**Kick-off: painting robot on a track**

Joinery plants that coat windows and doors still spray large frames by hand, with uneven film and high paint loss. We will build them a six-axis painting robot arm that travels on a linear track along the booth. We plan 60 a year.

- **Work:** frames hang in a plane 2.1 m from the track's centre line. They are up to 3.5 m long and hang between 0.5 and 2.7 m above the floor. The gun passes at 0.8 m/s, square to the frame and 250 mm off it. It must also turn down and sideways to coat inside edges.
- **Tool:** 5 kg, centre of mass up to 150 mm ahead of a mounting face to ISO 9409-1-50-4-M6. Three colours and solvent, changed often.
- **Booth:** solvent mist, explosion zone 1, 0 to 40 °C. The arm is to meet IP65. Air is drawn off through the floor beneath the track and must pass freely. Guideways and track drive stay at least 0.8 m above the floor, which is hosed down.
- **Supply:** 400 V three-phase, 8 kW, and compressed air at 6 bar. The control cabinet stands outside the booth.
- **Space:** 6.5 by 1.5 m for the track and all that rides on it except the arm, at both ends of travel. At most 2.5 t in all.
- **Care:** the plant's own fitters change any motor within a shift and find the arm's zero again without measuring equipment.
- **Cost:** at most €90,000 to build, without the cabinet.

We have our own machining, sheet-metal, welding, painting and assembly shops. Regular suppliers cover castings, forgings, gears, mouldings, extrusions, springs, sewn goods, heat treatment, plating, electronics and standard drive components.

---

**Reaching a hanging frame**

The gun's nozzle lies 428 mm ahead of the bend axis. With 250 mm of spray distance, that axis works 1.42 m from the track's centre. The shoulder stands 300 mm ahead of the turret axis, so 1.12 m remain. I put the shoulder 2,205 mm above the floor, with an upper arm of 1,300 mm and 1,500 mm from elbow to wrist.

The lowest pass needs √(1.12² + 1.7²) = 2.04 m of the 2.80 m available, with the upper arm 9° below level; its range ends at 20°. The highest needs 1.23 m, and the arm folds to 0.76 m. Two links of 1.1 m would also reach, but the upper arm would dip 34° at the bottom. The longer links keep it high and let the forearm hang nearly plumb there.

The upper arm stands beside the turret and the forearm beside the upper arm, so each swings past its neighbour.

**A track that lets the floor breathe**

A closed plinth would block the extraction, and an overhead track would drop dirt on wet paint. I choose an open lattice, 700 mm high, of sawn S235 tube: posts 90 x 90 x 4 every 1,100 mm, chords 80 x 40 x 3.

Milling a welded frame 4.8 m long is expensive. Instead, four 2.4 m beams of 120 x 80 x 10 tube are milled singly, then screwed to saddles over shims. This serves the cost aim. If one beam took 10.6 kN in mid-span, it would sag 0.4 mm (FL³/48EI), or about 2 mm at the gun, which a spray fan tolerates.

Carriage and arm weigh about 1,040 kg, an estimate. The stretched arm tips them with about 3.6 kN m. With blocks 500 mm apart along the track and 650 mm across it, the worst one carries 2.6 + √(3.6² + 2.8²) = 7.2 kN at rest, with the arm pointing diagonally, against a rating of 49.5 kN.

A belt would stretch over this length, so a rack drives the carriage. The 2 kW motor gives 9.6 N m × 15 / 0.048 m = 3.0 kN, about 2.6 kN after losses. That stops 0.8 m/s in about 0.15 m, with the geared rotor counted. I allow 0.2 m beyond each end of a 3.5 m frame, hence 3.9 m of travel between the buffers; the overtravel switches take 25 mm of it at each end.

The upright drive reaches 1,396 mm and overlaps the robot's base in plan. Setting it further out would lengthen the carriage and cost travel. A riser therefore lifts the base to 1,540 mm.

**Torque at the three large axes**

- **Shoulder:** the stretched arm with its load hangs on it with about 2.6 kN m. The 4.5 kW motor through 185:1 gives 28.6 × 185 = 5.3 kN m, about 4.2 after losses. A 3 kW motor would give 2.8, a margin of only 8% in continuous work. The 4.5 kW motor's brake holds 44 × 185 = 8.1 kN m, so I need no balancer.
- **Elbow:** about 0.5 kN m is needed. A 2 kW motor through 145:1 gives 1.1.
- **Turret:** no weight to lift, but about 780 kg m² to turn, with the geared rotor. Its 2.5 kN m gives 3.2 rad/s², or 100°/s in 0.55 s.

All three use bought cycloidal reducers with their own main bearings. Steel stops with polyurethane buffers end their ranges.

**A wrist without motors**

Three 400 W motors with gearboxes at the wrist would put 8.4 kg at the end of the forearm, or about 120 N m more on the elbow, and need a protected enclosure there. I put them in the elbow housing. Each drives a 3:1 spur pair and one of three concentric steel tubes, 60, 40 and 22 mm across. Mitre gears turn the corners.

In a forked wrist the hand strikes its fork. Two housings side by side let it turn right round, and both are plain milled blocks. The price is a 140 mm offset, at which the tool alone puts 5 × 9.81 × 0.14 = 7 N m on the roll axis even with the hand straight. The tool needs 5 × 9.81 × 0.30 = 15 N m at the bend; 48 is available.

The forearm is a 6061 tube, 110 x 5. It bends about 0.5 mm under the wrist and tool; the same tube in steel would weigh three times as much.

**Motors among solvent vapour**

Flameproof motors would add weight at the elbow. Ordinary servo motors sit in three purged rooms: the track motor's can, the turret with the base, and the elbow housing. Power waits until each has passed 200 l/min for two minutes. That is 400 l, six times the largest room's 65 l. Sensors and valves outside are intrinsically safe. Antistatic fabric covers catch the overspray.

**Paint outside, cables inside**

Power and signal harnesses rise through a 50 mm bore in the turret axis and run inside the upper arm. Paint, solvent and spraying air stay outside the motor rooms, in a conduit. The colour valves sit on the elbow, so a change flushes only the line from there to the nozzle. That hose hangs outside: a hollow wrist would hide it, but at 28 mm it does not fit the inner tube's 15 mm bore, and larger tubes and gears cost more.

An energy chain lies on a tray along the frame's rear side, within the 1.5 m width.

**Sixty a year**

Base, neck and turret are sand castings in ductile iron; upper arm and elbow housing are sand castings in A356, because the shoulder has to lift them. Patterns suit this volume, where dies would not pay. The castings have 1.5° of draft and 4 mm of stock on machined faces. Walls are closed by nature, which the purge needs. Most plates are laser-cut and drilled, shafts turned and ground. Rails, rack, reducers, motors and mitre gears are bought.

**Building and repairing it**

The frame is levelled on jack screws and anchored, then takes beams, rails, rack and carriage. Base and turret are joined on the bench and set on the riser's dowels. Upper arm, elbow, wrist drives and forearm follow, then harnesses, lids, paint gear and covers.

Large lids open the turret and elbow rooms. The turret's roof is high enough to tilt its motor out. The shoulder's and elbow's brakes leave with their motors, and the arm would then drop. Before release, each of these two joints must get a mechanical lock, not yet in the model that follows, that is set before the motor is unbolted. It has to hold about 2.6 kN m at the shoulder and 0.5 kN m at the elbow. Still to be worked out are the pin or bolt, the pose in which it enters, and a place for it clear of the stops, the harness and the purged rooms. Each joint of the arm has a pair of 4 mm holes that a two-pin gauge enters only at zero.

**Check against the brief**

- **Frame height and length:** met, as worked above; travel is 3.9 m. The margin is thin at one place: on strokes about 0.7 m above the floor the covered elbow passes 0.11 m from the frame. How far frames sway is still to be asked of the buyer; if they can close that gap, they need a guide.
- **Pass speed:** met; 3,000 rpm / 15 on a 96 mm pinion gives 1.0 m/s.
- **Turning into inside edges:** to be tested. The outside hose limits the wrist: with the forearm plumb, the gun looks up by only 30°.
- **5 kg tool and flange:** joint torques and interface met; the reducers' tilting ratings are to be confirmed.
- **Colours:** met, with three colour valves and one for solvent.
- **Zone 1, IP65, 0 to 40 °C:** to be tested and certified.
- **Free floor and 0.8 m:** the height is met; the lowest part of the drive is at 893 mm. Tubes and floor plates cover about a quarter of the floor beneath the frame; the pressure drop at the booth's air flow is not worked out yet.
- **Supply:** the drives take 400 V, and 6 bar air feeds purge and gun; 8 kW is to be tested. The motors' ratings add up to 12.7 kW, so the controller must cap their joint draw to stay within 8 kW. That cap is not specified yet; the draw over a spray cycle has to be worked out for it.
- **Space:** met, about 5.7 by 1.3 m with the hanging conduit.
- **Mass:** to be confirmed by weighing. The estimate is about 2,280 kg: 1,040 kg of carriage and arm, and some 1,240 kg of frame and track. That leaves only 220 kg.
- **Motor change and zero:** motor change is missed at the shoulder and elbow until their locks are worked out; at the other axes the shift is to be tested. Gauge holes are provided for the zero; the gauge itself is still to be drawn and tried.
- **€90,000:** not costed; a priced parts list is needed before release. Sawn lattice, singly milled beams, milled wrist blocks and outside hose serve it.

One more weak spot: the chain spans about 2.8 m unsupported at one end of travel. It is therefore ordered self-supporting over 3 m, and is still to be tested.

design.py (build123d, millimetres) builds the pieces and their assembly, and ends with product, the parts list, where each made piece names the folder of its shop programs. Its other words: bodies: what moves as one, the first standing still; joins: how the copies of a body hold; joints: a tree, each at 0 in the pose drawn; after: joints that move first; stops: copies that meet at the end of a range; loops: pins that close a linkage; couples: gears, screws, belts and cables; cables: drawn only; order: each copy with the way it comes from, and how far; show: about six seconds of the product at work; stands: false if it is held, hung or bolted down; mounted: what a wall, door or bench holds; yearly: how many are made in a year; spec: the ratings, loads, sizes and flows of such a product; drives: what moves each axis; tools: tool points with their payload; tolerances: datums, sizes and fits that matter, by piece. Part 1 of 5:

FILE: design.py
"""Six-axis painting robot with an offset wrist, on a rack-driven track raised on a lattice frame."""

import math
from collections import defaultdict, namedtuple
from functools import cache

from build123d import *


# ---------------------------------------------------------------- axes and links
BASE_Z = 1540  # underside of the robot's base above the floor
SHOULDER_X, SHOULDER_H = 300, 665  # axis 2 ahead of axis 1, and above the base's underside
UPPER_ARM = 1300
ELBOW_TO_WRIST = 1500
FORE_Y, FORE_Z = -90, 140  # the forearm's axis beside axis 1, and off the elbow axis
FOREARM = round(math.sqrt(ELBOW_TO_WRIST**2 - FORE_Z**2))
WRIST_OFFSET = 140  # axis 6 beside axis 4
FLANGE_X = 150  # tool flange ahead of axis 5
ARM_RISE, FOREARM_DROP = 44, 88.5

X, Y, Z = Vector(1, 0, 0), Vector(0, 1, 0), Vector(0, 0, 1)
AT_BASE = Pos(0, 0, BASE_Z)
AT_TURRET = Pos(0, 0, BASE_Z + SHOULDER_H)  # on axis 1, level with axis 2
AT_ARM = AT_TURRET * Pos(SHOULDER_X, 0, 0) * Rot(0, -ARM_RISE, 0)  # x along the upper arm
AT_ELBOW = AT_ARM * Pos(UPPER_ARM, 0, 0) * Rot(0, ARM_RISE + FOREARM_DROP, 0)  # x along the forearm
AT_FOREARM = AT_ELBOW * Pos(0, FORE_Y, FORE_Z)
AT_WRIST = AT_FOREARM * Pos(FOREARM, 0, 0)
AT_HAND = AT_WRIST * Pos(0, -WRIST_OFFSET, 0) * Rot(0, -90, 0)  # x along axis 6

# ---------------------------------------------------------------- features that many pieces share
PITCH = {3: 0.5, 4: 0.7, 5: 0.8, 6: 1, 8: 1.25, 10: 1.5, 12: 1.75, 16: 2, 20: 2.5, 32: 1.5}
CLEARANCE = {3: 3.4, 4: 4.5, 5: 5.5, 6: 6.6, 8: 9, 10: 11, 12: 13.5, 16: 17.5, 20: 22}
CAP_HEAD = {3: (5.5, 2.5), 4: (7, 3), 5: (8.5, 4), 6: (10, 5), 8: (13, 6), 10: (16, 8), 12: (18, 10), 16: (24, 14), 20: (30, 17)}  # ISO 4762: head, key
COUNTERBORE = {4: 8, 5: 10, 6: 11, 8: 15, 10: 18, 12: 20, 16: 26, 20: 36}
SLIP = 0.04  # off a spigot that slides into its bore
LEAD = 0.4  # lead-in of bores and spigots
EDGE = 0.3  # break on cut edges that a hand meets, where the piece is too large to tumble
BOND = 0.025  # play of a round seat that anaerobic retaining compound fills
SKIM = 1  # milled off a seat after welding
FINE = 1.5  # pitch of M12 glands and air ports
DRILL_POINT = 140
FOOT = (Align.CENTER, Align.CENTER, Align.MIN)
HANG = (Align.CENTER, Align.CENTER, Align.MAX)

Holes = namedtuple("Holes", "kind plane spots d depth thread thread_depth pitch", defaults=(0, 0, 0))


def face(axis, at, centre=(0, 0, 0)):
    """A plane that looks along a signed axis, at that coordinate. Its own x is X, or Y where it looks along X."""
    way = Vector(*(abs(v) for v in axis))
    return Plane(Vector(centre) + way * (at - Vector(centre).dot(way)), x_dir=Y if way.X else X, z_dir=axis)


def polar(r, angle):
    return r * math.cos(math.radians(angle)), r * math.sin(math.radians(angle))


def circle(d, count, start=0):
    return [polar(d / 2, start + 360 * k / count) for k in range(count)]


def grid(dx, dy, at=(0, 0)):
    return sorted({(at[0] + i * dx / 2, at[1] + j * dy / 2) for i in (-1, 1) for j in (-1, 1)})


def row(pitch, count):
    return [pitch * (k - (count - 1) / 2) for k in range(count)]


def drilled(plane, spots, d, depth):
    return Holes("through", plane, spots, d, depth)


def clear(plane, spots, m, depth):
    return drilled(plane, spots, CLEARANCE[m], depth)


def tapped(plane, spots, m, depth):
    """Blind, drilled three pitches deeper than the thread."""
    return Holes("blind", plane, spots, round(m - PITCH[m], 2), depth + 3 * PITCH[m], m, depth, PITCH[m])


def tapped_through(plane, spots, m, depth, fine=0):
    pitch = fine or PITCH[m]
    return Holes("through", plane, spots, round(m - pitch, 2), depth, m, depth, pitch)


def port(plane, spots, depth):
    return tapped_through(plane, spots, 12, depth, FINE)


def reamed(plane, spots, d, depth):
    return Holes("reamed", plane, spots, d, depth)


def recess(plane, d, depth, spots=((0, 0),)):
    """Round, with a flat floor or right through."""
    return Holes("recess", plane, spots, d, depth)


def seat(plane, d, depth, spots=((0, 0),)):
    """A recess finished to size, with a lead-in."""
    return Holes("seat", plane, spots, d, depth)


def mouths(holes, lift=0):
    return [holes.plane.location * Pos(u, v, lift) for u, v in holes.spots]


def cut_holes(*patterns):
    for holes in patterns:
        r = holes.d / 2
        side = [(r, 0), (r, -holes.depth)]
        if holes.kind == "seat":
            side = [(r + LEAD, 0), (r, -LEAD), (r, -holes.depth)]
        elif holes.thread:
            side = [(holes.thread / 2, 0), (holes.thread / 2, -holes.thread_depth)]
            side += [(r, -holes.thread_depth), (r, -holes.depth)] * (holes.depth > holes.thread_depth)
        point = r / math.tan(math.radians(DRILL_POINT / 2)) if holes.kind == "blind" else 0
        tool = Solid.revolve(outline([(0, 0), *side, (0, -holes.depth - point)], Plane.XZ), 360, Axis.Z)
        add([place * tool for place in mouths(holes)], mode=Mode.SUBTRACT)


def break_mouths(holes):
    with Locations(*mouths(holes, -EDGE)):
        Cone(holes.d / 2, holes.d / 2 + EDGE, EDGE, align=FOOT, mode=Mode.SUBTRACT)


def threads(patterns):
    return [{"male": False, "d": h.thread, "pitch": h.pitch, "from": list(a.position), "to": list(b.position)}
            for h in patterns if h.thread for a, b in zip(mouths(h), mouths(h, -h.thread_depth))]


def outline(corners, plane=Plane.XY):
    """A face through corners (u, v), or (u, v, radius) where one is rounded."""
    with BuildSketch(mode=Mode.PRIVATE) as sketch:
        with BuildLine():
            Polyline(*[c[:2] for c in corners], close=True)
        make_face()
        for u, v, radius in (c for c in corners if len(c) == 3):
            fillet(sketch.vertices().sort_by_distance((u, v, 0))[0], radius)
    return plane * sketch.face()


def chamfered(profile):
    """The points (radius, z) of a profile of corners (diameter, z); (diameter, z, c) is chamfered by c."""
    corners = []
    for before, here, after in zip(profile[-1:] + profile[:-1], profile, profile[1:] + profile[:1]):
        p = Vector(here[0] / 2, here[1])
        ends = [p + (Vector(q[0] / 2, q[1]) - p).normalized() * here[2] for q in (before, after)] if len(here) == 3 else [p]
        corners += [(e.X, e.Y) for e in ends]
    return corners


def turned(profile, mode=Mode.ADD):
    revolve(outline(chamfered(profile), Plane.XZ), Axis.Z, mode=mode)


def disc(d, z0, z1, plane=Plane.XY, at=(0, 0), mode=Mode.ADD):
    with Locations(plane.location * Pos(*at, z0)):
        Cylinder(d / 2, z1 - z0, align=FOOT, mode=mode)


def block(xs, ys, zs, mode=Mode.ADD):
    with Locations((xs[0], ys[0], zs[0])):
        Box(xs[1] - xs[0], ys[1] - ys[0], zs[1] - zs[0], align=Align.MIN, mode=mode)


def rectangle(us, vs, r=0):
    return [(u, v, r) if r else (u, v) for u, v in ((us[0], vs[0]), (us[1], vs[0]), (us[1], vs[1]), (us[0], vs[1]))]


def both(size):
    return -size / 2, size / 2


def flat_piece(shape, thickness, patterns, opening=None, edge=0):
    with BuildPart() as part:
        extrude(shape, thickness, dir=Z)
        if edge:
            chamfer(part.faces().filter_by(Plane.XY).edges(), edge)
        if opening:
            extrude(opening, thickness, dir=Z, mode=Mode.SUBTRACT)
        cut_holes(*patterns)
    return part.part


def plate(corners, thickness, *patterns, edge=0):
    return flat_piece(outline(corners), thickness, patterns, edge=edge)


def round_piece(profile, *patterns):
    with BuildPart() as part:
        turned(profile)
        cut_holes(*patterns)
    return part.part


def ring(bore, d, width):
    return round_piece([(bore, 0), (d, 0), (d, width), (bore, width)])


def hollow_bar(section, length):
    """Adds a rectangular hollow section (width, height, wall) along X."""
    w, h, wall = section
    extrude(outline(rectangle(both(w), both(h), 2 * wall), Plane.YZ), length / 2, both=True)
    extrude(outline(rectangle(both(w - 2 * wall), both(h - 2 * wall), wall), Plane.YZ), length / 2, both=True, mode=Mode.SUBTRACT)


def sawn(section, length):
    with BuildPart() as part:
        hollow_bar(section, length)
        chamfer(part.faces().filter_by(Plane.YZ).edges(), EDGE)
    return part.part


def folded_sheet(path, thickness, width, *patterns, edge=0):
    """Sheet bent along a middle line of corners (x, z); the inside radius is one thickness."""
    points = [Vector(p) for p in path]
    ways = [(b - a).normalized() for a, b in zip(points, points[1:])]
    sides = {1: [], -1: []}
    for p, a, b in zip(points, ways[:1] + ways, ways + ways[-1:]):
        for side, corners in sides.items():
            q, turn = p + Z.cross(a + b) * (side * thickness / 2 / (1 + a.dot(b))), side * a.cross(b).Z
            corners.append((q.X, q.Y, thickness * (1 if turn > 0 else 2)) if turn else (q.X, q.Y))
    with BuildPart() as part:
        extrude(outline(sides[1] + sides[-1][::-1], Plane.XZ), width / 2, both=True)
        if edge:
            rims = [part.faces().sort_by_distance((p.X, 0, p.Y))[0] for p in (points[0], points[-1])]
            chamfer({e for cut in (*rims, *part.faces().filter_by(Plane.XZ)) for e in cut.edges()}, edge)
        cut_holes(*patterns)
    return part.part


def lobe(corners, centre, r, plane=Plane.XY):
    """A face through corners that run anticlockwise, closed by two tangents and the arc of a hub."""
    def touch(corner, side):
        away = Vector(corner[:2]) - Vector(centre)
        return math.degrees(math.atan2(away.Y, away.X) + side * math.acos(r / away.length))

    start = touch(corners[-1], 1)
    sweep_angle = (touch(corners[0], -1) - start) % 360
    arc = [Vector(centre) + Vector(polar(r, start + sweep_angle * k / 2)) for k in range(3)]
    with BuildSketch(mode=Mode.PRIVATE) as sketch:
        with BuildLine():
            Polyline(arc[2], *[c[:2] for c in corners], arc[0])
            ThreePointArc(*arc)
        make_face()
        for u, v, radius in (c for c in corners if len(c) == 3):
            fillet(sketch.vertices().sort_by_distance((u, v, 0))[0], radius)
    return plane * sketch.face()


def sector(radii, half):
    """Part of a ring, so many degrees to each side of +X."""
    inner, outer = ([polar(r, a) for a in (-half, 0, half)] for r in radii)
    with BuildSketch(mode=Mode.PRIVATE) as sketch:
        with BuildLine():
            ThreePointArc(*outer)
            Line(outer[2], inner[2])
            ThreePointArc(*inner[::-1])
            Line(inner[0], outer[0])
        make_face()
    return sketch.face()


def at_y(y):
    return Plane.XZ.offset(-y)


def spaced_round(shape, count):
    return [(round(p.X), round(p.Y)) for p in shape.outer_wire().positions([k / count for k in range(count)])]


# Sand castings
DRAFT = math.tan(math.radians(1.5))
STOCK = 4  # on faces that are machined
PRINT = 50  # core prints

# Gears and keys
PRESSURE_ANGLE = 20
BACKLASH, WRIST_BACKLASH, MITRE_BACKLASH = 0.06, 0.035, 0.02  # off the thickness of each gear's teeth; the wrist's are lapped in pairs
KEYS = {14: (5, 5, 3), 22: (6, 6, 3.5), 24: (8, 7, 4), 35: (10, 8, 5), 40: (6, 6, 3.5), 60: (6, 6, 3.5)}  # DIN 6885 by shaft; small keys on tubes
KEY_ROOM, KEY_PLAY = 0.3, 0.01  # over a key, and beside it
Gear = namedtuple("Gear", "module count z0 z1 bore backlash", defaults=(BACKLASH,))


def keyway_top(shaft):
    return shaft / 2 + KEYS[shaft][1] - KEYS[shaft][2] + KEY_ROOM


def keyway(shaft, z0, z1):
    block((0, keyway_top(shaft)), both(KEYS[shaft][0] + KEY_PLAY), (z0, z1), Mode.SUBTRACT)


def key_seat(shaft, z0, z1, mode=Mode.SUBTRACT):
    """Cuts the seat in a shaft along Z, or adds the key itself."""
    width, height, depth = KEYS[shaft]
    floor = Plane((shaft / 2 - depth, 0, (z0 + z1) / 2), x_dir=Z, z_dir=X)
    with BuildSketch(mode=Mode.PRIVATE) as slot:
        SlotOverall(z1 - z0, width)
    extrude(floor * slot.face(), height, mode=mode)


def cut_teeth(gear):
    """Involute spur teeth, one of them on +X."""
    r = gear.module * gear.count / 2
    base, root, tip = r * math.cos(math.radians(PRESSURE_ANGLE)), r - 1.25 * gear.module, r + gear.module

    def involute(radius):
        return math.tan(math.acos(base / radius)) - math.acos(base / radius)

    low, high = max(base, root), tip + 0.2
    flank = [(q, math.degrees(math.pi / 2 / gear.count - gear.backlash / 2 / r + involute(r) - involute(q))) for q in (low, (2 * low + high) / 3, high)]
    left = [polar(q, a) for q, a in flank]
    right = [polar(q, 360 / gear.count - a) for q, a in flank]
    floor = [polar(root, flank[0][1]), polar(root, 360 / gear.count - flank[0][1])] * (root < low)
    with BuildSketch(mode=Mode.PRIVATE) as gap:
        with BuildLine():
            ThreePointArc(*left)
            Line(left[2], right[2])
            ThreePointArc(*right)
            Polyline(left[0], *floor, right[0])
        make_face()
    cutter = Solid.extrude(Pos(0, 0, gear.z0) * gap.face(), Z * (gear.z1 - gear.z0))
    add([Rot(0, 0, 360 * k / gear.count) * cutter for k in range(gear.count)], mode=Mode.SUBTRACT)


def spur_gear(profile, gear, *patterns):
    with BuildPart() as part:
        turned(profile)
        cut_teeth(gear)
        if gear.bore:
            keyway(gear.bore, min(c[1] for c in profile), max(c[1] for c in profile))
        cut_holes(*patterns)
    return part.part


def meshed(wheel, pinion, angle):
    """Where a pinion stands, and how it is turned, to mesh with a wheel at that angle round it."""
    turn = angle + 180 + (0.5 + angle * wheel.count / 360 % 1) * 360 / pinion.count
    return Pos(*polar(wheel.module * (wheel.count + pinion.count) / 2, angle), 0) * Rot(0, 0, turn)


def radial(d, z, angle):
    """The plane that touches a round piece along Z."""
    return Plane((*polar(d / 2, angle), z), x_dir=Z, z_dir=(*polar(1, angle), 0))


def zero_hole(plane):
    """One on each side of a joint: a two-pin gauge enters both only at the axis's zero"""
    return reamed(plane, [(0, 0)], 4, 8)


def eased(knots, values, at):
    """The value at a place, on a curve through the knots that never overshoots them."""
    rates = [(b - a) / (t - s) for a, b, s, t in zip(values, values[1:], knots, knots[1:])]
    slopes = [rates[0], *(2 * p * q / (p + q) if p * q > 0 else 0 for p, q in zip(rates, rates[1:])), rates[-1]]
    k = max(0, min(sum(at >= s for s in knots) - 1, len(rates) - 1))
    h = knots[k + 1] - knots[k]
    t = (at - knots[k]) / h
    return (1 + 2 * t) * (1 - t) ** 2 * values[k] + t * (1 - t) ** 2 * h * slopes[k] + t * t * (3 - 2 * t) * values[k + 1] + t * t * (t - 1) * h * slopes[k + 1]


# ---------------------------------------------------------------- standard parts
BUTTON_HEAD = {3: (5.7, 1.65, 2), 5: (9.5, 2.75, 3), 6: (10.5, 3.3, 4)}  # ISO 7380: head, height, key
WASHERS = {6: (6.4, 12, 1.6), 10: (10.5, 20, 2), 16: (17, 30, 3)}  # ISO 7089
BEARINGS = {"NKIB 5902": (15, 28, 20), "NA 4902": (15, 28, 13), "6003": (17, 35, 10), "6203": (17, 40, 12), "61906": (30, 47, 9), "61910": (50, 72, 12),
            "61812": (60, 78, 10), "61816": (80, 100, 10)}
BEARING_KINDS = {"NKIB 5902": "needle roller and three-point ball bearing", "NA 4902": "needle roller bearing"}  # the others are deep groove ball bearings
NEEDLE_BEARING, SPINDLE_BEARING = (14, 20, 12), (18, 24, 12)  # HK 1412, HK 1812
RING_SHARE, RACE = 0.33, 0.8  # a ring's share of a bearing's section, and the depth of its raceway
TIGHT, LIGHT = 0.02, 0.012  # interference of a bearing's seat in aluminium, and in or on steel; the bearings have C3 clearance
TRUNK = 20  # the power harness, the signal harness and the paint bundle
SMALL_GLAND, MOTOR_GLAND = (12, 6), (20, 10)  # thread and cable
CONDUIT, HOLDER_H, HOLDER_W, HOLDER_D = 36, 56, 30, 48
INLET_L, INLET_TAIL, PRESSURE_SWITCH_L, OUTLET_L, OUTLET_M = 26, 19, 50, 50, 20
GLAND = 32  # M32 x 1.5
PLAY = 0.2  # between the parts of a bought unit


def hexagon(across_flats, z0, z1, mode=Mode.ADD):
    extrude(outline(circle(across_flats / math.cos(math.pi / 6), 6), Plane.XY.offset(z0)), z1 - z0, dir=Z, mode=mode)


def make_cap_screw(m, length):
    head, key = CAP_HEAD[m]
    with BuildPart() as part:
        turned([(0, -length), (m, -length), (m, 0), (head, 0), (head, m, m / 10), (0, m)])
        hexagon(key, m / 2, m, Mode.SUBTRACT)
    return part.part


def make_button_screw(m, length):
    head, height, key = BUTTON_HEAD[m]
    with BuildPart() as part:
        turned([(0, -length), (m, -length), (m, 0), (head, 0), (head, height / 4), (m, height), (0, height)])
        hexagon(key, height / 3, height, Mode.SUBTRACT)
    return part.part


def make_pin(d, length):
    return round_piece([(0, 0), (d, 0, LEAD), (d, length, LEAD), (0, length)])


def make_spring_pin(d, length):
    with BuildPart() as part:
        turned([(0.6 * d, 0), (d, 0, LEAD), (d, length, LEAD), (0.6 * d, length)])
        block((0, d), both(0.3), (0, length), Mode.SUBTRACT)
    return part.part


def make_coiled_pin(d, length):
    """Its coils are drawn as one wall"""
    return round_piece([(d / 2, 0), (d, 0, LEAD), (d, length, LEAD), (d / 2, length)])


def make_nut(m, across_flats, height, collar=0):
    with BuildPart() as part:
        hexagon(across_flats, 0, height)
        if collar:
            disc(across_flats - 0.5, height, height + collar)
        disc(m, 0, height + collar, mode=Mode.SUBTRACT)
    return part.part


def make_diamond_pin(d, length, shank):
    """Above its shank and an undercut it bears only across Y, so the distance to its round partner may vary by 0.12 each way."""
    with BuildPart() as part:
        turned([(0, 0), (d + TIGHT, 0, LEAD), (d + TIGHT, shank - 1), (0.7 * d, shank - 1), (0.7 * d, shank), (d - SLIP, shank), (d - SLIP, length, LEAD), (0, length)])
        for side in (1, -1):
            relief = [(side * u * d, v * d) for u, v in ((0.02, -0.6), (0.6, -0.6), (0.6, 0.6), (0.02, 0.6), (0.38, 0))]
            extrude(outline(relief, Plane.XY.offset(shank)), length, dir=Z, mode=Mode.SUBTRACT)
    return part.part


def make_key(shaft, length):
    with BuildPart() as part:
        key_seat(shaft, 0, length, Mode.ADD)
    return part.part


def make_inner_ring(size):
    bore, d, width = BEARINGS[size]
    lip = bore + RING_SHARE * (d - bore)
    race, low, high = lip - 2 * RACE, 2 - SLIP / 2, width - 2 + SLIP / 2
    return round_piece([(bore, 0), (lip, 0), (lip, low), (race, low), (race, high), (lip, high), (lip, width), (bore, width)])


def make_outer_ring(size):
    """With its balls or needles and their cage as a plain band"""
    bore, d, width = BEARINGS[size]
    lip, race = d - RING_SHARE * (d - bore), bore + RING_SHARE * (d - bore) - 2 * RACE + SLIP
    return round_piece([(lip, 0), (d, 0), (d, width), (lip, width), (lip, width - 2), (race, width - 2), (race, 2), (lip, 2)])


def make_needle_cup(bore, d, width):
    return ring(bore + 0.03, d, width)


def make_lip_seal(shaft, d, width):
    """DIN 3760; the air side lies on z = 0."""
    return round_piece([(shaft + 2, 0), (d, 0), (d, width), (d - 3, width), (d - 3, 2), (shaft + 5, 2), (shaft + 4, width - 1), (shaft, width - 1), (shaft, width - 3)])


def make_o_ring(bore, cord):
    with BuildPart() as part:
        Torus((bore + cord) / 2, cord / 2)
    return part.part


def make_buffer(d, height, m, stud):
    return round_piece([(0, -stud), (m, -stud), (m, 0), (d, 0), (d, height, 1.5), (0, height)])


def make_small_gland(m, lead):
    with BuildPart() as part:
        turned([(lead, -7), (m, -7), (m, m + 2, 2), (lead, m + 2)])
        hexagon(round(1.2 * m), 0, 9)
        disc(lead, 0, 9, mode=Mode.SUBTRACT)
    return part.part


def make_purge_inlet():
    """Its tail takes the hose that leads the air to the far end of a room."""
    with BuildPart() as part:
        turned([(0, -INLET_TAIL), (6, -INLET_TAIL, 0.5), (6, -7), (12, -7), (12, 0), (14, 0), (14, INLET_L, 1), (0, INLET_L)])
        hexagon(17, 0, 6)
        disc(3, -INLET_TAIL, INLET_L, mode=Mode.SUBTRACT)
        disc(8, 10, INLET_L, mode=Mode.SUBTRACT)
    return part.part


def make_conduit_holder():
    """The conduit runs along X; leads branch off through the ring."""
    with BuildPart() as part:
        disc(12, -8, HOLDER_H)
        hexagon(17, 0, 6)
        disc(HOLDER_D, *both(HOLDER_W), Plane.YZ, (0, HOLDER_H))
        disc(CONDUIT, *both(HOLDER_W), Plane.YZ, (0, HOLDER_H), Mode.SUBTRACT)
    return part.part


def make_purge_outlet():
    """The air leaves at the sides, the switch's lead at the end. Poppet and spark arrester are left off"""
    with BuildPart() as part:
        turned([(14, -7), (OUTLET_M, -7), (OUTLET_M, 0), (26, 0), (26, OUTLET_L, 2), (0, OUTLET_L), (0, 26), (14, 26)])
        hexagon(27, 0, 8)
        disc(14, 0, 8, mode=Mode.SUBTRACT)
        disc(11, -14, 14, Plane.YZ, (0, 17), Mode.SUBTRACT)
    return part.part


def outlet_port(plane, at, depth):
    return tapped_through(plane, [at], OUTLET_M, depth, FINE)


def make_gland():
    with BuildPart() as part:
        turned([(0, -8), (GLAND, -8), (GLAND, 0), (34, 0), (34, 24, 4), (0, 24)])
        hexagon(36, 0, 5)
        hexagon(36, 9, 18)
        disc(TRUNK, -8, 24, mode=Mode.SUBTRACT)
    return part.part


# The rivet nut is drawn as sold, before it is set
RIVET_NUT_D = 6  # thread
RIVET_NUT_BODY = 8.9  # body diameter
RIVET_NUT_HEAD = 9.9  # head diameter
RIVET_NUT_HT = 0.6  # head thickness
RIVET_NUT_L = 14.5  # whole length before setting
RIVET_NUT_TL = 6.5  # threaded length, at the far end
RIVET_NUT_NECK = 7.2  # bore of the thin-walled neck


def make_rivet_nut_nut():
    with BuildPart() as nut:
        Cylinder(RIVET_NUT_HEAD / 2, RIVET_NUT_HT, align=(Align.CENTER, Align.CENTER, Align.MIN))
        Cylinder(RIVET_NUT_BODY / 2, RIVET_NUT_L - RIVET_NUT_HT, align=(Align.CENTER, Align.CENTER, Align.MAX))
        chamfer(nut.faces().sort_by(Axis.Z)[0].edges(), 0.4)
        with Locations((0, 0, (RIVET_NUT_HT - RIVET_NUT_L) / 2 - 0.3)):
            with PolarLocations(RIVET_NUT_BODY / 2, 24):  # straight knurl
                Box(0.3, 0.06 * RIVET_NUT_BODY, RIVET_NUT_L - RIVET_NUT_HT - 0.6, mode=Mode.SUBTRACT)
        Cylinder(RIVET_NUT_D / 2, 3 * RIVET_NUT_L, mode=Mode.SUBTRACT)
        with Locations((0, 0, RIVET_NUT_HT - RIVET_NUT_L + RIVET_NUT_TL)):  # the neck that folds
            Cylinder(RIVET_NUT_NECK / 2, RIVET_NUT_L, align=(Align.CENTER, Align.CENTER, Align.MIN), mode=Mode.SUBTRACT)
    return nut.part


def standoff_thread(m, length, stud):
    return tapped(face(Z, length), [(0, 0)], m, 2.2 * m)


def make_standoff(m, length, stud):
    with BuildPart() as part:
        hexagon(CAP_HEAD[m][0], 0, length)
        disc(m, -stud, 0)
        disc(m, length - 2.2 * m, length, mode=Mode.SUBTRACT)
    return part.part


# ---------------------------------------------------------------- servo motors: flange on z = 0, shaft toward -z
Motor = namedtuple("Motor", "name square pilot holes m shaft reach stator brake encoder lead kg")
MOTORS = {
    "turret": Motor("AC servo motor 180 frame, 400 V 3 kW, 19 N m, 3000 rpm, shaft 24, with 24 V brake 32 N m and absolute encoder", 180, 114.3, 200, 12, 24, 55, 150, 45, 45, 12, 21),
    "shoulder": Motor("AC servo motor 180 frame, 400 V 4.5 kW, 28.6 N m, 3000 rpm, with 24 V brake 44 N m and absolute encoder", 180, 114.3, 200, 12, 35, 70, 175, 45, 55, 12, 27),
    "middle": Motor("AC servo motor 130 frame, 400 V 2 kW, 9.6 N m, 3000 rpm, with 24 V brake 16 N m and absolute encoder", 130, 110, 145, 8, 22, 48, 130, 38, 45, 10, 11),
    "wrist": Motor("AC servo motor 60 frame, 400 V 400 W, 1.27 N m, 3000 rpm (5000 at most), with 24 V brake 1.5 N m and absolute encoder", 60, 50, 70, 5, 14, 28, 75, 28, 22, 7, 1.7)}
SOCKET_H, PLUG_AXIS, PLUG_L = 9, 18, 4.5  # an angled plug's barrel lies so far off the motor, and is so many leads long


def motor_holes(motor):
    return circle(motor.holes, 4, 45)


def motor_flange(motor):
    return 1.25 * motor.m


def socket_at(motor):
    return motor.square / 2, 0, 0.6 * motor.stator


def motor_barrel(motor, z0, z1):
    """Square, with the corners cut away for the screws."""
    half, flat = motor.square / 2, (motor.holes - 2.2 * motor.m) / math.sqrt(2) - motor.square / 2
    corners = [(half, -flat), (half, flat), (flat, half), (-flat, half), (-half, flat), (-half, -flat), (-flat, -half), (flat, -half)]
    extrude(outline(corners, Plane.XY.offset(z0)), z1 - z0, dir=Z)


def make_stator(size):
    motor = MOTORS[size]
    with BuildPart() as part:
        extrude(outline(rectangle(both(motor.square), both(motor.square), 0.14 * motor.square)), motor_flange(motor), dir=Z)
        motor_barrel(motor, 0, motor.stator)
        disc(motor.pilot - SLIP, -3, 0)
        disc(1.8 * motor.lead, 0, socket_at(motor)[0] + SOCKET_H, Plane.YZ, socket_at(motor)[1:])  # keyed socket for power, brake and feedback
        disc(0.62 * motor.square, 0.12 * motor.stator, 0.92 * motor.stator, mode=Mode.SUBTRACT)
        disc(motor.shaft + 6 + SLIP, -3, motor.stator, mode=Mode.SUBTRACT)
        cut_holes(clear(face(Z, motor_flange(motor)), motor_holes(motor), motor.m, motor_flange(motor)))
    return part.part


def make_motor_plug(size):
    """Stands on its socket at z = 0; the lead leaves along +X."""
    lead = MOTORS[size].lead
    with BuildPart() as part:
        extrude(outline(rectangle(both(2.2 * lead), both(2.2 * lead), 3)), PLUG_AXIS + 1.1 * lead, dir=Z)
        disc(2 * lead, 0, PLUG_L * lead, Plane.YZ, (0, PLUG_AXIS))
        disc(1.8 * lead, 0, SOCKET_H, mode=Mode.SUBTRACT)
    return part.part


def make_rotor(size):
    motor = MOTORS[size]
    with BuildPart() as part:
        disc(motor.shaft, -motor.reach, 0)
        disc(motor.shaft + 6, -5, motor.stator + motor.brake + motor.encoder / 2)
        disc(0.62 * motor.square - 1.5, 0.12 * motor.stator + PLAY, 0.92 * motor.stator - PLAY)
        key_seat(motor.shaft, 2 - motor.reach, -8, Mode.ADD)
    return part.part


def make_brake(size):
    motor = MOTORS[size]
    with BuildPart() as part:
        motor_barrel(motor, motor.stator, motor.stator + motor.brake)
        disc(motor.shaft + 7, motor.stator, motor.stator + motor.brake, mode=Mode.SUBTRACT)
    return part.part


def make_encoder(size):
    motor = MOTORS[size]
    z0, d = motor.stator + motor.brake, 0.65 * motor.square
    z1, bore = z0 + motor.encoder, motor.shaft + 7
    return round_piece([(bore, z0), (d, z0), (d, z1, 4), (0, z1), (0, z1 - 8), (bore, z1 - 8)])


def input_sleeve(motor, z, rod, end):
    """The input gear of a reducer, keyed to a motor whose flange lies at z; its teeth are left off"""
    with BuildPart() as part:
        turned([(motor.shaft, z + 5), (motor.shaft + 14, z + 5), (motor.shaft + 14, z + motor.reach + 5), (rod, z + motor.reach + 5), (rod, end), (0, end),
                (0, z + motor.reach + 1), (motor.shaft, z + motor.reach + 1)])
        keyway(motor.shaft, z + 5, z + motor.reach + 1)
    return part.part


def motor_threads(motor, z):
    return tapped(face(-Z, z), motor_holes(motor), motor.m, 2 * motor.m)


# ---------------------------------------------------------------- planetary gearboxes: mounting face on z = 0, output toward +z
Gearbox = namedtuple("Gearbox", "name motor d length pilot holes m shaft collar reach adapter ratio kg")
GEARBOXES = {"track": Gearbox("planetary gearbox 140, 15 to 1, 450 N m", "middle", 140, 140, 110, 126, 8, 35, 67, 112, 240, 15, 17),
             "wrist": Gearbox("planetary gearbox 60, 16 to 1, 44 N m, 3 arcmin, long hardened shaft", "wrist", 60, 62, 40, 52, 5, 14, 5, 70, 0, 16, 1.1)}


def gearbox_threads(size):
    box = GEARBOXES[size]
    can = [tapped(face(-Z, -box.length), can_holes("track"), CAN_M, 10)] if box.adapter else []
    return [tapped(face(Z, 0), circle(box.holes, 4, 45), box.m, 2 * box.m), motor_threads(MOTORS[box.motor], -box.length), *can]


def make_gearbox_case(size):
    box = GEARBOXES[size]
    motor = MOTORS[box.motor]
    with BuildPart() as part:
        disc(box.d - 1, -box.length, 0)
        disc(box.pilot - SLIP, 0, 4)
        if box.adapter:
            disc(box.adapter, -box.length, 24 - box.length)
        else:
            extrude(outline(rectangle(both(box.d), both(box.d), 5), Plane.XY.offset(-box.length)), 18, dir=Z)
        disc(motor.pilot, -box.length, 4 - box.length, mode=Mode.SUBTRACT)
        disc(motor.shaft + 15, -box.length, -10, mode=Mode.SUBTRACT)
        disc(0.68 * box.d, motor.reach + 8 - box.length, -6, mode=Mode.SUBTRACT)
        disc(box.shaft + 6 + SLIP, -6, 4, mode=Mode.SUBTRACT)
        cut_holes(*gearbox_threads(size))
    return part.part


def gearbox_end(size):
    return [tapped(face(Z, GEARBOXES[size].reach), [(0, 0)], 12, 24)] * (size == "track")


def make_gearbox_output(size):
    box = GEARBOXES[size]
    back = MOTORS[box.motor].reach + 8 - box.length + PLAY
    with BuildPart() as part:
        turned([(box.shaft + 1, back), (0.68 * box.d - 1, back), (0.68 * box.d - 1, -6 - PLAY), (box.shaft + 6, -6 - PLAY), (box.shaft + 6, box.collar),
                (box.shaft, box.collar), (box.shaft, box.reach, LEAD), (0, box.reach), (0, -12), (box.shaft + 1, -12)])
        key_seat(box.shaft, box.collar + 2, box.reach - 2 - NEEDLE_BEARING[2] * (size == "wrist"), Mode.ADD)
        cut_holes(*gearbox_end(size))
    return part.part


def make_gearbox_sun(size):
    box = GEARBOXES[size]
    return input_sleeve(MOTORS[box.motor], -box.length, box.shaft, -13)


# ---------------------------------------------------------------- cycloidal reducers of axes 2 and 3: the case seats on z = 0
Reducer = namedtuple("Reducer", "name motor pilot back d flange holes m hub front out_holes out_m ratio kg")
REDUCERS = {"shoulder": Reducer("cycloidal reducer size 500 with main bearings, 185 to 1, 4900 N m", "shoulder", 270, -105, 325, 30, 300, 12, 240, 65, 190, 16, 185, 62),
            "elbow": Reducer("cycloidal reducer size 125 with main bearings, 145 to 1, 1225 N m", "middle", 170, -65, 221, 22, 200, 8, 150, 45, 116, 10, 145, 15)}
REDUCER_SCREWS, OUTPUT_SCREWS = 16, 12
REDUCER_SEAL = 15  # width and section
OUTPUT_PILOT = 5


def case_holes(size):
    return circle(REDUCERS[size].holes, REDUCER_SCREWS)


def reducer_threads(size):
    unit = REDUCERS[size]
    return motor_threads(MOTORS[unit.motor], unit.back)


def case_sinks(size):
    """The screws lie under the face on which the stop's buffers work."""
    unit = REDUCERS[size]
    return recess(face(Z, unit.flange), CAP_HEAD[unit.m][0] + 1, unit.m + 0.5, case_holes(size))


def reducer_ports(size):
    """Grease inlet and drain, beside the motor and behind the housing's lid."""
    unit = REDUCERS[size]
    return [tapped(face(-Z, unit.back), [at], 6, 8) for at in circle((unit.pilot + MOTORS[unit.motor].square) / 2, 2)]


def output_threads(size):
    unit = REDUCERS[size]
    return tapped(face(Z, unit.front), circle(unit.out_holes, OUTPUT_SCREWS), unit.out_m, 2 * unit.out_m)


def make_reducer_case(size):
    unit = REDUCERS[size]
    motor, lip = MOTORS[unit.motor], unit.flange - REDUCER_SEAL
    return round_piece([(motor.pilot, unit.back), (unit.pilot - SLIP, unit.back, 1), (unit.pilot - SLIP, 0), (unit.d, 0), (unit.d, unit.flange),
                        (unit.hub + 2 * REDUCER_SEAL, unit.flange), (unit.hub + 2 * REDUCER_SEAL, lip), (unit.hub + 2 * SLIP, lip), (unit.hub + 2 * SLIP, unit.back + 3 * motor.m),
                        (motor.shaft + 15, unit.back + 3 * motor.m), (motor.shaft + 15, unit.back + 4), (motor.pilot, unit.back + 4)],
                       reducer_threads(size), *reducer_ports(size), case_sinks(size), clear(face(Z, unit.flange), case_holes(size), unit.m, unit.flange))


def make_reducer_output(size):
    unit = REDUCERS[size]
    motor = MOTORS[unit.motor]
    back, bore = unit.back + 3 * motor.m + PLAY, motor.shaft + 15
    return round_piece([(bore, back), (unit.hub, back), (unit.hub, unit.front - 8), (unit.hub - SLIP, unit.front - 7), (unit.hub - SLIP, unit.front, 1),
                        (0, unit.front), (0, unit.front - 12), (bore, unit.front - 12)], output_threads(size))


def make_reducer_input(size):
    unit = REDUCERS[size]
    return input_sleeve(MOTORS[unit.motor], unit.back, MOTORS[unit.motor].shaft, unit.front - 13)


# ---------------------------------------------------------------- stops of axes 1 to 3
# One degree past each end of the range a lug meets a polyurethane buffer, which stands against a steel block. The lugs of axes 2 and 3 are cast on the upper arm.
# Axis 1 has too little arc left for that: its lug pushes a dog, which slides in a channel of the neck between two long buffers.
Stop = namedtuple("Stop", "radii half thickness holes angles m buffer")  # half, buffer: degrees
STOPS = {"turret": Stop((150, 168), 14, 25, 318, row(6.5, 4), 8, 120), "lug": Stop((127, 148), 14, 20, 275, row(7.7, 3), 10, 0),
         "shoulder": Stop((123, 186), 28, 25, REDUCERS["shoulder"].holes, row(360 / REDUCER_SCREWS, 3), 12, 45),
         "elbow": Stop((78, 124), 30, 15, REDUCERS["elbow"].holes, row(360 / REDUCER_SCREWS, 3), 8, 45)}
OVERRUN, DOG_HALF = 1, 12


def stop_holes(size):
    stop = STOPS[size]
    top, spots = face(Z, stop.thickness), [polar(stop.holes / 2, a) for a in stop.angles]
    return [recess(top, CAP_HEAD[stop.m][0] + 1, stop.m + 0.5, spots), clear(top, spots, stop.m, stop.thickness)]


def stop_grip(size):
    return STOPS[size].thickness - stop_holes(size)[0].depth


def make_stop(size):
    stop = STOPS[size]
    return flat_piece(sector(stop.radii, stop.half), stop.thickness, stop_holes(size))


def make_stop_buffer(size):
    stop = STOPS[size]
    return flat_piece(sector(stop.radii, stop.buffer / 2), stop.thickness, [])


def make_stop_dog():
    stop, lug = STOPS["turret"], STOPS["lug"]
    with BuildPart() as part:
        extrude(sector(stop.radii, DOG_HALF), stop.thickness, dir=Z)
        extrude(sector((CARRIER_D / 2 + 0.5, stop.holes / 2), 180 - TURRET_RANGE - OVERRUN - lug.half), stop.thickness, dir=Z)
    return part.part


# ---------------------------------------------------------------- spun motor cans: flange on z = 0
CAN_T, CAN_M, CAN_R = 2, 5, 5
CANS = {"track": [(119, 0), (100, 0), (96, 228), (0, 228)],  # the inside, as (radius, z)
        "shoulder": [(143, 0), (124, 0), (122, 62), (87, 100), (86.5, 133), (0, 133)],
        "elbow": [(78, 0), (59, 0), (58, 54), (0, 54)]}
CAN_TOP = face(Z, CANS["track"][-1][1] + CAN_T)
CAN_GLAND, CAN_PORTS = drilled(CAN_TOP, [polar(62, 70), (72, 0)], 20.5, CAN_T), drilled(CAN_TOP, [polar(62, a) for a in (190, 130)], 12.5, CAN_T)


def can_holes(size):
    return circle(2 * CANS[size][0][0] - 13, 6, 30)


def can_drilling(size):
    return [clear(face(-Z, 0), can_holes(size), CAN_M, CAN_T)] + [CAN_GLAND, CAN_PORTS] * (size == "track")


def can_wall(size):
    """Corners of the inside and of the outside."""
    points = [Vector(p) for p in CANS[size]]
    ways = [(b - a).normalized() for a, b in zip(points, points[1:])]
    inside, outside = [], []
    for p, a, b in zip(points, ways[:1] + ways, ways + ways[-1:]):
        q, turn = p - Z.cross(a + b) * (CAN_T / (1 + a.dot(b))), a.cross(b).Z
        inside.append((p.X, p.Y, CAN_R) if turn else (p.X, p.Y))
        outside.append((q.X, q.Y, CAN_R + math.copysign(CAN_T, turn)) if turn else (q.X, q.Y))
    return inside, outside


def make_can(size):
    inside, outside = can_wall(size)
    with BuildPart() as part:
        revolve(outline(inside + outside[::-1], Plane.XZ), Axis.Z)
        cut_holes(*can_drilling(size))
    return part.part


# ---------------------------------------------------------------- lattice frame
BAY, FAR_POST_Y = 1100, 1700
STATIONS = [FAR_POST_Y - BAY * k for k in range(5)]
FRAME_W, FRAME_H = 940, 700
POST, CHORD = (90, 90, 4), (40, 80, 3)
FLOOR_T = 10  # plates for two M16 anchors under each post
POST_X, CHORD_X = (FRAME_W - POST[0]) / 2, (FRAME_W - CHORD[0]) / 2
SPAN, CROSS_SPAN = BAY - POST[0], FRAME_W - 2 * POST[0]
CHORD_ZS = (FLOOR_T + CHORD[1] / 2, FRAME_H - FLOOR_T - CHORD[1] / 2)
Strut = namedtuple("Strut", "section run rise room")  # room: the height of the opening that cuts its ends
DIAGONAL = Strut(CHORD, SPAN, CHORD_ZS[1] - CHORD_ZS[0] - CHORD[1], CHORD_ZS[1] - CHORD_ZS[0] - CHORD[1])
CROSS_BRACE = Strut(CHORD, CROSS_SPAN, 390, FRAME_H)
FLOOR_BRACE = Strut((60, 40, 3), SPAN, 600, FRAME_W)
FLOOR_PLATE = rectangle((-85, POST[0] / 2), both(220), 8)
FLOOR_HOLES = clear(face(Z, FLOOR_T), grid(0, 160, (-35, 0)), 16, FLOOR_T)
JACK_THREADS = tapped_through(face(Z, FLOOR_T), grid(0, 130, (-8, 0)), 12, FLOOR_T)  # level the frame before it is grouted
PAD, PAD_T = rectangle(both(FRAME_W), both(130), 6), 20
FOOT_BOLTS = grid(850, 60)
PAD_THREADS = tapped_through(face(Z, PAD_T), FOOT_BOLTS, 16, PAD_T)


def slope(strut):
    return math.degrees(math.atan2(strut.rise, strut.run))


def strut_ends(strut):
    return [tuple(Vector(c).rotate(Axis.Z, -slope(strut)))[:2] for c in rectangle(both(strut.run), both(strut.room))]


def mitred(strut):
    width = strut.section[0]
    bay = Plane.XZ.offset(-width / 2) * plate(strut_ends(strut), width, edge=EDGE)
    with BuildPart() as part:
        hollow_bar(strut.section, 2 * strut.run)
        add(bay, mode=Mode.INTERSECT)
    return part.part


def make_post():
    return sawn(POST, FRAME_H - FLOOR_T)


def make_cross_member():
    return sawn(POST, CROSS_SPAN)


def make_chord():
    return sawn(CHORD, SPAN)


def make_diagonal():
    return mitred(DIAGONAL)


def make_cross_brace():
    return mitred(CROSS_BRACE)


def make_floor_brace():
    return mitred(FLOOR_BRACE)


def make_floor_plate():
    return plate(FLOOR_PLATE, FLOOR_T, FLOOR_HOLES, JACK_THREADS)


def make_pad():
    return plate(PAD, PAD_T, PAD_THREADS, edge=EDGE)


# ---------------------------------------------------------------- track
MODULE_L, TRACK_MID = 2400, STATIONS[2]
MODULE_YS = (TRACK_MID + MODULE_L / 2, TRACK_MID - MODULE_L / 2)
FOOT_Z, GUSSET_H, GUSSET_T, RIB_T, RIB_X = FRAME_H + 2 * PAD_T, 118, 15, 10, 262
FOOT_HOLES = clear(face(Z, PAD_T), FOOT_BOLTS, 16, PAD_T)
GUSSET = [(-465, 0), (465, 0), (408, GUSSET_H), (-408, GUSSET_H)]
RIB = [(0, 0), (50, 0), (50, 90), (20, GUSSET_H), (0, GUSSET_H)]
BEAM, BEAM_X = (120, 80, 10), 335
# Each beam is milled on its own and screwed to saddles on the feet; a shim on each saddle levels the rails within 0.1
SADDLE, SADDLE_T, SADDLE_SPOTS = rectangle(both(130), both(240), 8), 15, grid(44, 200)
BEAM_SHIM, BEAM_SHIM_T = rectangle(both(80), both(236), 4), 2
SADDLE_HOLES, SHIM_HOLES = (clear(face(Z, t), SADDLE_SPOTS, 12, t) for t in (SADDLE_T, BEAM_SHIM_T))
BEAM_SPOTS = sorted({(side * (y + v - MODULE_YS[0]), u) for y in STATIONS for u, v in SADDLE_SPOTS for side in (1, -1) if y + v > TRACK_MID})  # for either way round
BEAM_THREADS = tapped_through(face(-Z, -BEAM[1] / 2), BEAM_SPOTS, 12, BEAM[2])
BEAM_Z = FOOT_Z + GUSSET_H + SADDLE_T + BEAM_SHIM_T + BEAM[1] / 2
RAIL_X, RAIL_W, RAIL_H, RAIL_PITCH, RAIL_SINK = 325, 34, 29, 80, 12  # size 35 profile rail
RAIL_Z, RAIL_L = BEAM_Z + BEAM[1] / 2 - SKIM, 2 * MODULE_L - 40
RAIL_GROOVE = (RAIL_X - BEAM_X - RAIL_W / 2 - 2, RAIL_X - BEAM_X + RAIL_W / 2)
RAIL_THREADS = tapped_through(face(Z, BEAM[1] / 2 - SKIM), [(x, RAIL_X - BEAM_X) for x in row(RAIL_PITCH, MODULE_L // RAIL_PITCH)], 8, BEAM[2] - SKIM)
STRIP_SPOTS = [(x, 0) for x in row(MODULE_L / 4, 4)]
STRIP_THREADS = tapped_through(face(Y, BEAM[0] / 2), STRIP_SPOTS, 6, BEAM[2])
BLOCK_H, BLOCK_Y = 48, 250
BLOCK_THREADS = tapped_through(face(Z, BLOCK_H), grid(62, 82), 10, 18)
TRACK_TOP, COVER_T = 1100, 2
COVER_UP, COVER_L, STRIP_L = TRACK_TOP - BEAM_Z - COVER_T / 2, MODULE_L / 2 - 1, MODULE_L - 1
COVER_PATH = [((BEAM[0] + COVER_T) / 2, -30), ((BEAM[0] + COVER_T) / 2, 72), (53, 96), (53, COVER_UP), (-94, COVER_UP), (-94, COVER_UP - 60)]
COVER_HOLES = clear(face(X, BEAM[0] / 2 + COVER_T), STRIP_SPOTS[1:3], 6, COVER_T)
STRIP_T = 10
STRIP_HALF = [(STRIP_T, 14), (7.5, 14), (7.5, 11), (3, 11), (3, 25), (7.5, 25), (7.5, 22), (STRIP_T, 22), (STRIP_T, 30), (0, 30)]
STRIP = STRIP_HALF + [(u, -v) for u, v in STRIP_HALF[::-1]]
STRIP_HOLES = clear(face(Y, STRIP_T), STRIP_SPOTS, 6, STRIP_T)
END_T = 20
END_PLATE = rectangle(both(2 * BEAM_X + BEAM[0] + 24), (-BEAM[1] / 2 - 8, TRACK_TOP - BEAM_Z), 10)
END_BLOCK = rectangle(both(BEAM[0] - 2 * BEAM[2]), both(BEAM[1] - 2 * BEAM[2]), BEAM[2])  # dressed to fit and welded into a beam's outer end
END_THREADS = tapped_through(face(Z, END_T), grid(56, 0, (0, 8)), 12, END_T)
END_HOLES = clear(face(Z, END_T), [(x + u, v) for x in (-BEAM_X, BEAM_X) for u, v in END_THREADS.spots], 12, END_T)
CARRIAGE_Z, CARRIAGE_T = RAIL_Z + BLOCK_H - SKIM, 25
BUMP_X, BUMP_Z = 280, CARRIAGE_Z + CARRIAGE_T / 2 - BEAM_Z  # between rail and cover, where a squeezed damper has room to bulge
TRACK_BUFFER = (65, 58, 12, 18)  # two stop the carriage, the arm and the geared rotor from full speed
BUFFER_STROKE = 27
BUFFER_THREADS = tapped_through(face(Z, END_T), grid(2 * BUMP_X, 0, (0, BUMP_Z)), TRACK_BUFFER[2], END_T)
STRIKER_D, STRIKER_T, STRIKER_M = 70, 12, 8  # on the carriage's edge; each meets a damper's whole face
EARTH_THREAD, LUG_T = tapped(face(-Z, 0), [(-120, 0)], 8, 13), 1.5
EARTH_OFF = 20  # the earth lead hangs clear of the end plate's edge

# Each overtravel switch looks up at the carriage, which covers it 25 before the buffers; two nuts set its gap
SWITCH_L, SWITCH_GAP, SWITCH_UP, SWITCH_IN = 60, 2, 30, TRACK_BUFFER[1] + STRIKER_T + 25

SWITCH_BRACKET, SWITCH_BRACKET_T = [(-20, 0), (20, 0), (20, SWITCH_IN + 20, 8), (-20, SWITCH_IN + 20, 8)], 8
SWITCH_HOLE = drilled(face(Z, SWITCH_BRACKET_T), [(0, SWITCH_IN)], 12.5, SWITCH_BRACKET_T)

# Rack drive
TRACK_GEAR = Gear(3, 32, 82, 113, 35)
PINION_AT = (150, -330)
RACK_X = PINION_AT[0] + TRACK_GEAR.module * TRACK_GEAR.count / 2  # pitch line
RACK_SIDE, RACK_TEETH, RACK_HOLE_X, RACK_SINK, RACK_PITCH = 29, 496, 17, 9, 120
LEDGE_W, LEDGE_T, RACK_SEAT = 70, 20, 22  # the edge stands 4 off the pinion's tips
LEDGE_X = BEAM_X - BEAM[0] / 2 - LEDGE_W
LEDGE = rectangle((0, LEDGE_W), both(MODULE_L - 20))
LEDGE_THREADS = tapped_through(face(Z, LEDGE_T - SKIM), [(RACK_X + RACK_HOLE_X - LEDGE_X, y) for y in row(RACK_PITCH, MODULE_L // RACK_PITCH)], 8, LEDGE_T - SKIM)
GUARD_PATH = [(x, LEDGE_T + z) for x, z in ((62, COVER_T / 2), (30, COVER_T / 2), (30, 35), (-19, 35))]  # a roof over rack and pinion, against overspray
GUARD_X = 48
GUARD_THREADS = tapped_through(face(Z, LEDGE_T), [(GUARD_X, y) for y in row(MODULE_L / 4, 4)], 6, LEDGE_T)
GUARD_HOLES = clear(face(Z, LEDGE_T + COVER_T), grid(0, MODULE_L / 4, (GUARD_X, 0)), 6, COVER_T)
PINION_WASHER_T = 8
TRACK_PINION = [(35, 67, LEAD), (60, 67, 1), (60, 82), (102, 82, LEAD), (102, 113, LEAD), (35, 113, LEAD)]


def make_foot_plate():
    return plate(PAD, PAD_T, FOOT_HOLES, edge=EDGE)


def make_gusset():
    return plate(GUSSET, GUSSET_T, edge=EDGE)


def make_foot_rib():
    return plate(RIB, RIB_T)


def make_saddle():
    return plate(SADDLE, SADDLE_T, SADDLE_HOLES)


def make_beam_shim():
    return plate(BEAM_SHIM, BEAM_SHIM_T, SHIM_HOLES)


def make_end_block():
    return plate(END_BLOCK, END_T, END_THREADS)


def make_rack_guard():
    return folded_sheet(GUARD_PATH, COVER_T, COVER_L, GUARD_HOLES, edge=EDGE)


def make_track_beam():
    """Along X; +Y is the outer side."""
    with BuildPart() as part:
        hollow_bar(BEAM, MODULE_L)
        block(both(MODULE_L), RAIL_GROOVE, (BEAM[1] / 2 - SKIM, BEAM[1]), Mode.SUBTRACT)
        cut_holes(RAIL_THREADS, STRIP_THREADS, BEAM_THREADS)
    return part.part


def make_rack_ledge():
    with BuildPart() as part:
        extrude(outline(LEDGE), LEDGE_T, dir=Z)
        chamfer(part.faces().filter_by(Plane.XY).edges(), EDGE)
        block((0, RACK_SEAT), both(MODULE_L), (LEDGE_T - SKIM, LEDGE_T), Mode.SUBTRACT)
        cut_holes(LEDGE_THREADS, GUARD_THREADS)
    return part.part


def make_end_plate():
    return plate(END_PLATE, END_T, BUFFER_THREADS, EARTH_THREAD, END_HOLES, edge=EDGE)


def make_switch_bracket():
    return plate(SWITCH_BRACKET, SWITCH_BRACKET_T, SWITCH_HOLE)


def make_earth_lug():
    with BuildPart() as part:
        disc(16, 0, LUG_T)
        block(both(7), (0, 20), (0, LUG_T))
        block(both(7), (12, 20), (0, 7))
        disc(8.4, 0, LUG_T, mode=Mode.SUBTRACT)
    return part.part


def make_track_cover():
    return folded_sheet(COVER_PATH, COVER_T, COVER_L, COVER_HOLES, edge=EDGE)


def make_side_strip():
    with BuildPart() as part:
        extrude(outline(STRIP, Plane.YZ), STRIP_L / 2, both=True)
        cut_holes(STRIP_HOLES)
    return part.part


def rail_section(play):
    w, waist = RAIL_W / 2 + play, 12.5 + play
    half = [(w, 0), (w, 13), (waist, 17), (waist, 20), (w, 23), (w, RAIL_H + play)]
    return outline(half + [(-u, v) for u, v in half[::-1]], Plane.YZ)


def make_rail():
    spots = [(x, 0) for x in row(RAIL_PITCH, 2 * MODULE_L // RAIL_PITCH)]
    with BuildPart() as part:
        extrude(rail_section(0), RAIL_L / 2, both=True)
        cut_holes(clear(face(Z, RAIL_H), spots, 8, RAIL_H), recess(face(Z, RAIL_H), 14, RAIL_SINK, spots))
    return part.part


def make_rail_block():
    with BuildPart() as part:
        block(both(80), both(68), (7.5, BLOCK_H))
        block(both(80), both(100), (BLOCK_H - BLOCK_THREADS.depth, BLOCK_H))
        block(both(112.4), both(66), (7.5, 46))
        extrude(rail_section(0.05), 60, both=True, mode=Mode.SUBTRACT)
        cut_holes(BLOCK_THREADS)
    return part.part


def make_rack():
    """Along Y, the pitch line on x = 0; its segments are drawn as one length"""
    m, pitch, lean = TRACK_GEAR.module, math.pi * TRACK_GEAR.module, math.tan(math.radians(PRESSURE_ANGLE))
    gaps = [(PINION_AT[1] - TRACK_MID) % pitch + pitch * (k - RACK_TEETH // 2) for k in range(RACK_TEETH + 1)]
    flanks = [(x, y + side * (pitch / 4 + BACKLASH / 2 - x * lean), 0) for y in gaps for x, side in ((-m, -1), (1.25 * m, -1), (1.25 * m, 1), (-m, 1))][2:-2]
    back = [(RACK_SIDE - m, flanks[k][1], 0) for k in (-1, 0)]
    spots = [(RACK_HOLE_X, y) for y in row(RACK_PITCH, 2 * MODULE_L // RACK_PITCH)]
    with BuildPart() as part:
        extrude(Face(Wire.make_polygon(flanks + back)), RACK_SIDE, dir=Z)
        cut_holes(clear(face(Z, RACK_SIDE), spots, 8, RACK_SIDE), recess(face(Z, RACK_SIDE), 14, RACK_SINK, spots))
    return part.part


def make_track_pinion():
    return spur_gear(TRACK_PINION, TRACK_GEAR)


def make_overtravel_switch():
    return round_piece([(0, -SWITCH_L), (12, -SWITCH_L, 1), (12, 0), (0, 0)])


# ---------------------------------------------------------------- carriage and riser
CARRIAGE_YS = (-430, 330)
CARRIAGE = rectangle(both(760), CARRIAGE_YS, 20)
BLOCK_SEAT = (RAIL_X - 55, RAIL_X + 55)
CARRIAGE_WINDOW = drilled(face(Z, CARRIAGE_T), [(0, 0)], 280, CARRIAGE_T)
CARRIAGE_HOLES = [clear(face(Z, CARRIAGE_T), [(x + v, y + u) for x, y in grid(2 * RAIL_X, 2 * BLOCK_Y) for u, v in BLOCK_THREADS.spots], 10, CARRIAGE_T),
                  seat(face(Z, CARRIAGE_T), GEARBOXES["track"].pilot, CARRIAGE_T, [PINION_AT]),
                  clear(face(Z, CARRIAGE_T, PINION_AT), circle(GEARBOXES["track"].holes, 4, 45), GEARBOXES["track"].m, CARRIAGE_T)]
STRIKER = [(0, 0), (STRIKER_D, 0, LEAD), (STRIKER_D, STRIKER_T, 1), (0, STRIKER_T)]
STRIKER_HOLES = [recess(face(Z, STRIKER_T), COUNTERBORE[STRIKER_M], STRIKER_M + 0.5), clear(face(Z, STRIKER_T), [(0, 0)], STRIKER_M, STRIKER_T)]
STRIKER_THREADS = [tapped(face(way, end, (0, 0, CARRIAGE_T / 2)), grid(2 * BUMP_X, 0), STRIKER_M, 16) for way, end in zip((-Y, Y), CARRIAGE_YS)]
STROKE = [TRACK_MID + side * (MODULE_L - TRACK_BUFFER[1] - STRIKER_T) - end for side, end in zip((-1, 1), CARRIAGE_YS)]
RISER_D, RISER_WALL, RISER_T = 406.4, 10, 25 - SKIM
RISER_Z = CARRIAGE_Z + CARRIAGE_T
RISER_FOOT_D, RISER_FOOT_T = 430, 20 - SKIM  # the riser is screwed on, so that no weld warps the carriage plate
RISER_L = BASE_Z - RISER_T - RISER_Z - RISER_FOOT_T
RISER_FOOT_THREADS = tapped_through(face(-Z, 0), circle(340, 8, 22.5), 16, RISER_FOOT_T)
RISER_FOOT_DOWELS = reamed(face(-Z, 0), circle(340, 2), 10, RISER_FOOT_T)
RISER_HOLES = [clear(face(Z, CARRIAGE_T), RISER_FOOT_THREADS.spots, 16, CARRIAGE_T), reamed(face(Z, CARRIAGE_T), RISER_FOOT_DOWELS.spots, 10, 12)]
BASE_D, BASE_BOLTS = 590, circle(548, 8, 22.5)
RISER_THREADS = tapped_through(face(Z, RISER_T), BASE_BOLTS, 20, RISER_T)
RISER_DOWELS = reamed(face(Z, RISER_T), circle(548, 2), 10, 12)
DECK_TOP, DECK_T = 1130, 6
CHAIN_X, CHAIN_W, CHAIN_H, CHAIN_PITCH = -700, 180, 60, 90
CHAIN_ARM_T = 10
DECK = [(-442, -502, 340), (442, -502, 340), (442, 440, 330), (-630, 440, 15), (-630, 280, 15), (-442, 280, 30)]
TERMINAL_AT, TERMINAL_BOX = (-110, -345), (150, 80, 180)
TERMINAL_GLANDS = [tapped(plane, [(0, 0)], MOTOR_GLAND[0], 10)._replace(pitch=FINE) for plane in (face(-X, -TERMINAL_BOX[0] / 2, (0, 0, 90)), face(Z, TERMINAL_BOX[2], (50, 0)))]
# Outside the skirt: the coupling of the paint and air hoses, and the junction box of the intrinsically safe circuits
COUPLING_AT, COUPLING, SAFE_BOX_AT, SAFE_BOX = (-390, 385), (64, 70, 90), (-520, 385), (76, 80, 60)
BOX_FOOT, BOX_EAR = 4, 22
DECK_HOLES = [drilled(face(Z, DECK_T), spots, d, DECK_T) for spots, d in (([(0, 0)], RISER_D + 0.4), (CARRIAGE_HOLES[0].spots, 20))]
DECK_DRIVE_D = 146
DECK_SLOT = rectangle((PINION_AT[0] - 25, PINION_AT[0] + 25), (2 * PINION_AT[1], PINION_AT[1]))  # the drive comes out this way
DECK_BOXES = {"Terminal box": (TERMINAL_AT, TERMINAL_BOX), "Hose coupling": (COUPLING_AT, COUPLING), "Sensor junction box": (SAFE_BOX_AT, SAFE_BOX)}
DECK_THREADS = tapped_through(face(Z, DECK_T), [p for at, size in DECK_BOXES.values() for p in grid(size[0] + BOX_EAR, 0, at)], 6, DECK_T)
CHAIN_END = (140, 1432)
CHAIN_SCREWS = [(CHAIN_END[0] - d, CHAIN_END[1]) for d in (0, 45)]
CHAIN_ARM = [(300, DECK_TOP), (420, DECK_TOP), (420, 1370, 20), (160, 1380, 10), (160, 1460, 10), (50, 1460, 10), (0, 1320, 10), (300, 1245, 20)]
CHAIN_ARM_HOLES = clear(face(Z, CHAIN_ARM_T), CHAIN_SCREWS, 8, CHAIN_ARM_T)
TRAY_T, TRAY_L, BRACKET_L = 3, 2940, 350  # the tray reaches past the chain's loop with the carriage in the near buffers
TRAY_MOUTH = STATIONS[2] + 60  # the end at which the cables come in
TRAY_Y = TRAY_MOUTH - TRAY_L / 2
TRAY_PATH = [(-105, 70), (-105, TRAY_T / 2), (105, TRAY_T / 2), (105, 70)]
TRAY_HOLES = clear(face(Z, TRAY_T), [(0, y - TRAY_Y) for y in STATIONS[2:]], 6, TRAY_T)
BRACKET_X = -(FRAME_W + BRACKET_L) / 2
BRACKET_HOLE = drilled(face(Z, CHORD[1] / 2), [(CHAIN_X - BRACKET_X, 0)], 9, CHORD[2])
RIVET_NUT = tapped_through(face(Z, RIVET_NUT_HT - RIVET_NUT_L + RIVET_NUT_TL), [(0, 0)], RIVET_NUT_D, RIVET_NUT_TL)
TRAY_Z = FRAME_H + RIVET_NUT_HT
CHAIN_LOW = TRAY_Z + TRAY_T + CHAIN_H / 2
BEND_LINKS, RAMP_LINKS = 6, 8
# The bend rolls half as far as the carriage: each level run lasts until the buffers at its end are fully squeezed
UPPER_LINKS = math.ceil((BUFFER_STROKE - STROKE[0]) / 2 / CHAIN_PITCH)
LOWER_LINKS = math.ceil((BUFFER_STROKE + STROKE[1]) / 2 / CHAIN_PITCH) + 1  # with the end bracket, which stays on the tray
CHAIN_BEND = 180 / BEND_LINKS  # degrees from stop to stop
CHEEK_T, CHAIN_PIN, RUNG = 5, 20, (24, 6, 22)  # a rung's width and thickness, and its middle off the pins
ANCHOR_FLOOR, ANCHOR_BOLTS = 4, grid(0, 140, (-15, 0))


def make_carriage_plate():
    with BuildPart() as part:
        extrude(outline(CARRIAGE), CARRIAGE_T, dir=Z)
        chamfer(part.faces().filter_by(Plane.XY).edges(), EDGE)
        for side in (1, -1):
            block(sorted(side * x for x in BLOCK_SEAT), CARRIAGE_YS, (0, SKIM), Mode.SUBTRACT)
        cut_holes(CARRIAGE_WINDOW, *CARRIAGE_HOLES, *RISER_HOLES, *STRIKER_THREADS)
    return part.part


def make_buffer_striker():
    return round_piece(STRIKER, *STRIKER_HOLES)
